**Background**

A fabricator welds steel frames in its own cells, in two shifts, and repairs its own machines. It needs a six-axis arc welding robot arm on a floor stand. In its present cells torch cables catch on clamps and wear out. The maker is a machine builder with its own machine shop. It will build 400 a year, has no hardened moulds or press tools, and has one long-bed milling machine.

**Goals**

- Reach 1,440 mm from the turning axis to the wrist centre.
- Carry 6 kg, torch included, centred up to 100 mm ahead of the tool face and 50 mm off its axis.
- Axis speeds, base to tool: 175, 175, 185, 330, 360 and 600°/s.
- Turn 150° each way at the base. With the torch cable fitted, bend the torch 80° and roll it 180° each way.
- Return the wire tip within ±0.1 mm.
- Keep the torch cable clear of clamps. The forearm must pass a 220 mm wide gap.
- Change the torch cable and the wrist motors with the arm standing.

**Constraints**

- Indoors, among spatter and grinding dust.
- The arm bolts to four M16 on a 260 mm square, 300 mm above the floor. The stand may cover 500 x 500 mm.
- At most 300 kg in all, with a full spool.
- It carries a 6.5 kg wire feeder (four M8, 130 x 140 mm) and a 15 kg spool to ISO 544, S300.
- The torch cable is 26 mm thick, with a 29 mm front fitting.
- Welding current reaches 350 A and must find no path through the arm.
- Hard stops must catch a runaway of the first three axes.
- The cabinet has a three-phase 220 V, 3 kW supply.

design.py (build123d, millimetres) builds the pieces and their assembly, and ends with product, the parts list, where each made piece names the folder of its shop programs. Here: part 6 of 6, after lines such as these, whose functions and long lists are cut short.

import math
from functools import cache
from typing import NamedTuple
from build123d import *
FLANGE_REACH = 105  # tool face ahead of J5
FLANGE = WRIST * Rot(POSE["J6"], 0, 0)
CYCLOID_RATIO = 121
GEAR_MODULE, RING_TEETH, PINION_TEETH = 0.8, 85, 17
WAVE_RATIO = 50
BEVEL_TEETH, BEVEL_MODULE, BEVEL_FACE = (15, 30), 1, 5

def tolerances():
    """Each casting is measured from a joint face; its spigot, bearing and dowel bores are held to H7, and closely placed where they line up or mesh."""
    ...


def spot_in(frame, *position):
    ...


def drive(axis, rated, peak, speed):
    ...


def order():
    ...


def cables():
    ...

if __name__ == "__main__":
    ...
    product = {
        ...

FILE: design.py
        "couples": [
            *({"follows": f"{axis} rotor", "drive": axis, "ratio": sign * CYCLOID_RATIO, "between": [f"{axis} input gear-1", f"{axis} reducer output-1"], "unit": True}
              for axis, sign in (("J1", -1), ("J2", 1), ("J3", -1))),
            {"follows": "J4 input", "drive": "J4", "ratio": -WAVE_RATIO, "between": ["J4 wave generator-1", "J4 reducer output-1"], "unit": True},
            {"follows": "J4 rotor", "drive": "J4 input", "between": ["J4 motor pulley-1", "J4 pulley-1"], "belt": "J4 belt-1"},
            {"follows": "J5 input", "drive": "J5", "ratio": -WAVE_RATIO, "between": ["J5 wave generator-1", "J5 reducer flange-1"], "unit": True},
            {"follows": "J5 rotor", "drive": "J5 input", "between": ["Wrist motor pulley-1", "J5 pulley-1"], "belt": "J5 belt-1"},
            {"follows": "lay shaft", "drive": "J6", "ratio": -RING_TEETH / PINION_TEETH, "between": ["Lay shaft-1", "Ring gear-1"]},
            {"follows": "J6 input", "drive": "lay shaft", "ratio": -BEVEL_TEETH[1] / BEVEL_TEETH[0], "between": ["Bevel pinion-1", "Bevel gear-1"]},
            {"follows": "J6 rotor", "drive": "J6 input", "between": ["Wrist motor pulley-2", "J6 pulley-1"], "belt": "J6 belt-1"}],
        "drives": [drive("J1", 600, 1500, 175), drive("J2", 600, 1500, 175), drive("J3", 230, 600, 185), drive("J4", 60, 180, 330), drive("J5", 25, 56, 360),
                   drive("J6", 12, 30, 600) | {"with": "J5"}],
        "tools": [{"on": "Tool flange-1", "at": spot_in(FLANGE, FLANGE_REACH, 0, 0), "payload_kg": 6}],
        # Rails, all from the cabinet through the base's two sockets; its stop buttons open the drives' contactor and drop the brakes.
        # 3 x 220 V from six servo drivers: J1 and J2 9 A (27 peak) on the six 40 A poles; J3 4.4 A (13), J4 2.6 A (8), J5 and J6 1.6 A (5) on twelve 16 A poles: power trunk, junctions, each motor's power lead.
        # 24 V 3.5 A from six brake relays: six more 16 A poles and a common return, then the brake pair in each power lead.
        # 5 V 1 A from the drivers, with 3.6 V back-up from the battery board: 36 poles of the signal socket, signal trunk, junctions, each encoder lead.
        # 24 V 5 A from the welding source, on nine poles of the signal socket: feeder motor and gas valve by the control lead; the collision sensor's switch loop by its lead through the feeder.
        # 350 A at 32 V from the welding source: its own in-line socket, welding lead, feeder (insulated from its bracket), torch cable, torch (insulated from the flange); it returns by the work.
        # Protective earth: power socket, lug, bare zinc connector plate, base; the lower arm by its own lug, each other link by the earth core to its motor's frame.
        # Shielding gas: signal socket's gas module, hose, arm harness, hose, feeder's valve, torch cable. It stays in hoses and bought units, so no flow is listed
        # Leads are drawn through holes and glands with their crimped contacts bare, and the plugs' housings are latched on afterwards.
        "cables": cables(),
        "order": order(),  # each cable is laid and plugged before the piece that closes over it; only pieces are listed
        "show": [
            {"move": {"J1": -25, "J2": 14, "J3": 4, "J4": -48, "J5": -15, "J6": -185}, "seconds": 1.4},
            {"move": {"J1": -25, "J2": 26, "J3": 2, "J4": -48, "J5": -22, "J6": -185}, "seconds": 0.6},
            {"move": {"J1": 30, "J2": 26, "J3": 2, "J4": 12, "J5": -22, "J6": 185}, "seconds": 2.6, "steady": True},
            {"move": {"J1": 0, "J2": 0, "J3": 0, "J4": 0, "J5": 0, "J6": 0}, "seconds": 1.4}],
        "tolerances": tolerances(),
        "stands": False,
        "mounted": ["Pedestal foot-1"],  # on floor anchors, which belong to the site
        "spec": {"grams": 270000, "volts": 220, "watts": 3000, "mates": [["Base-1", "holes 260"], ["Tool flange-1", "PCD 52"]]},
    }
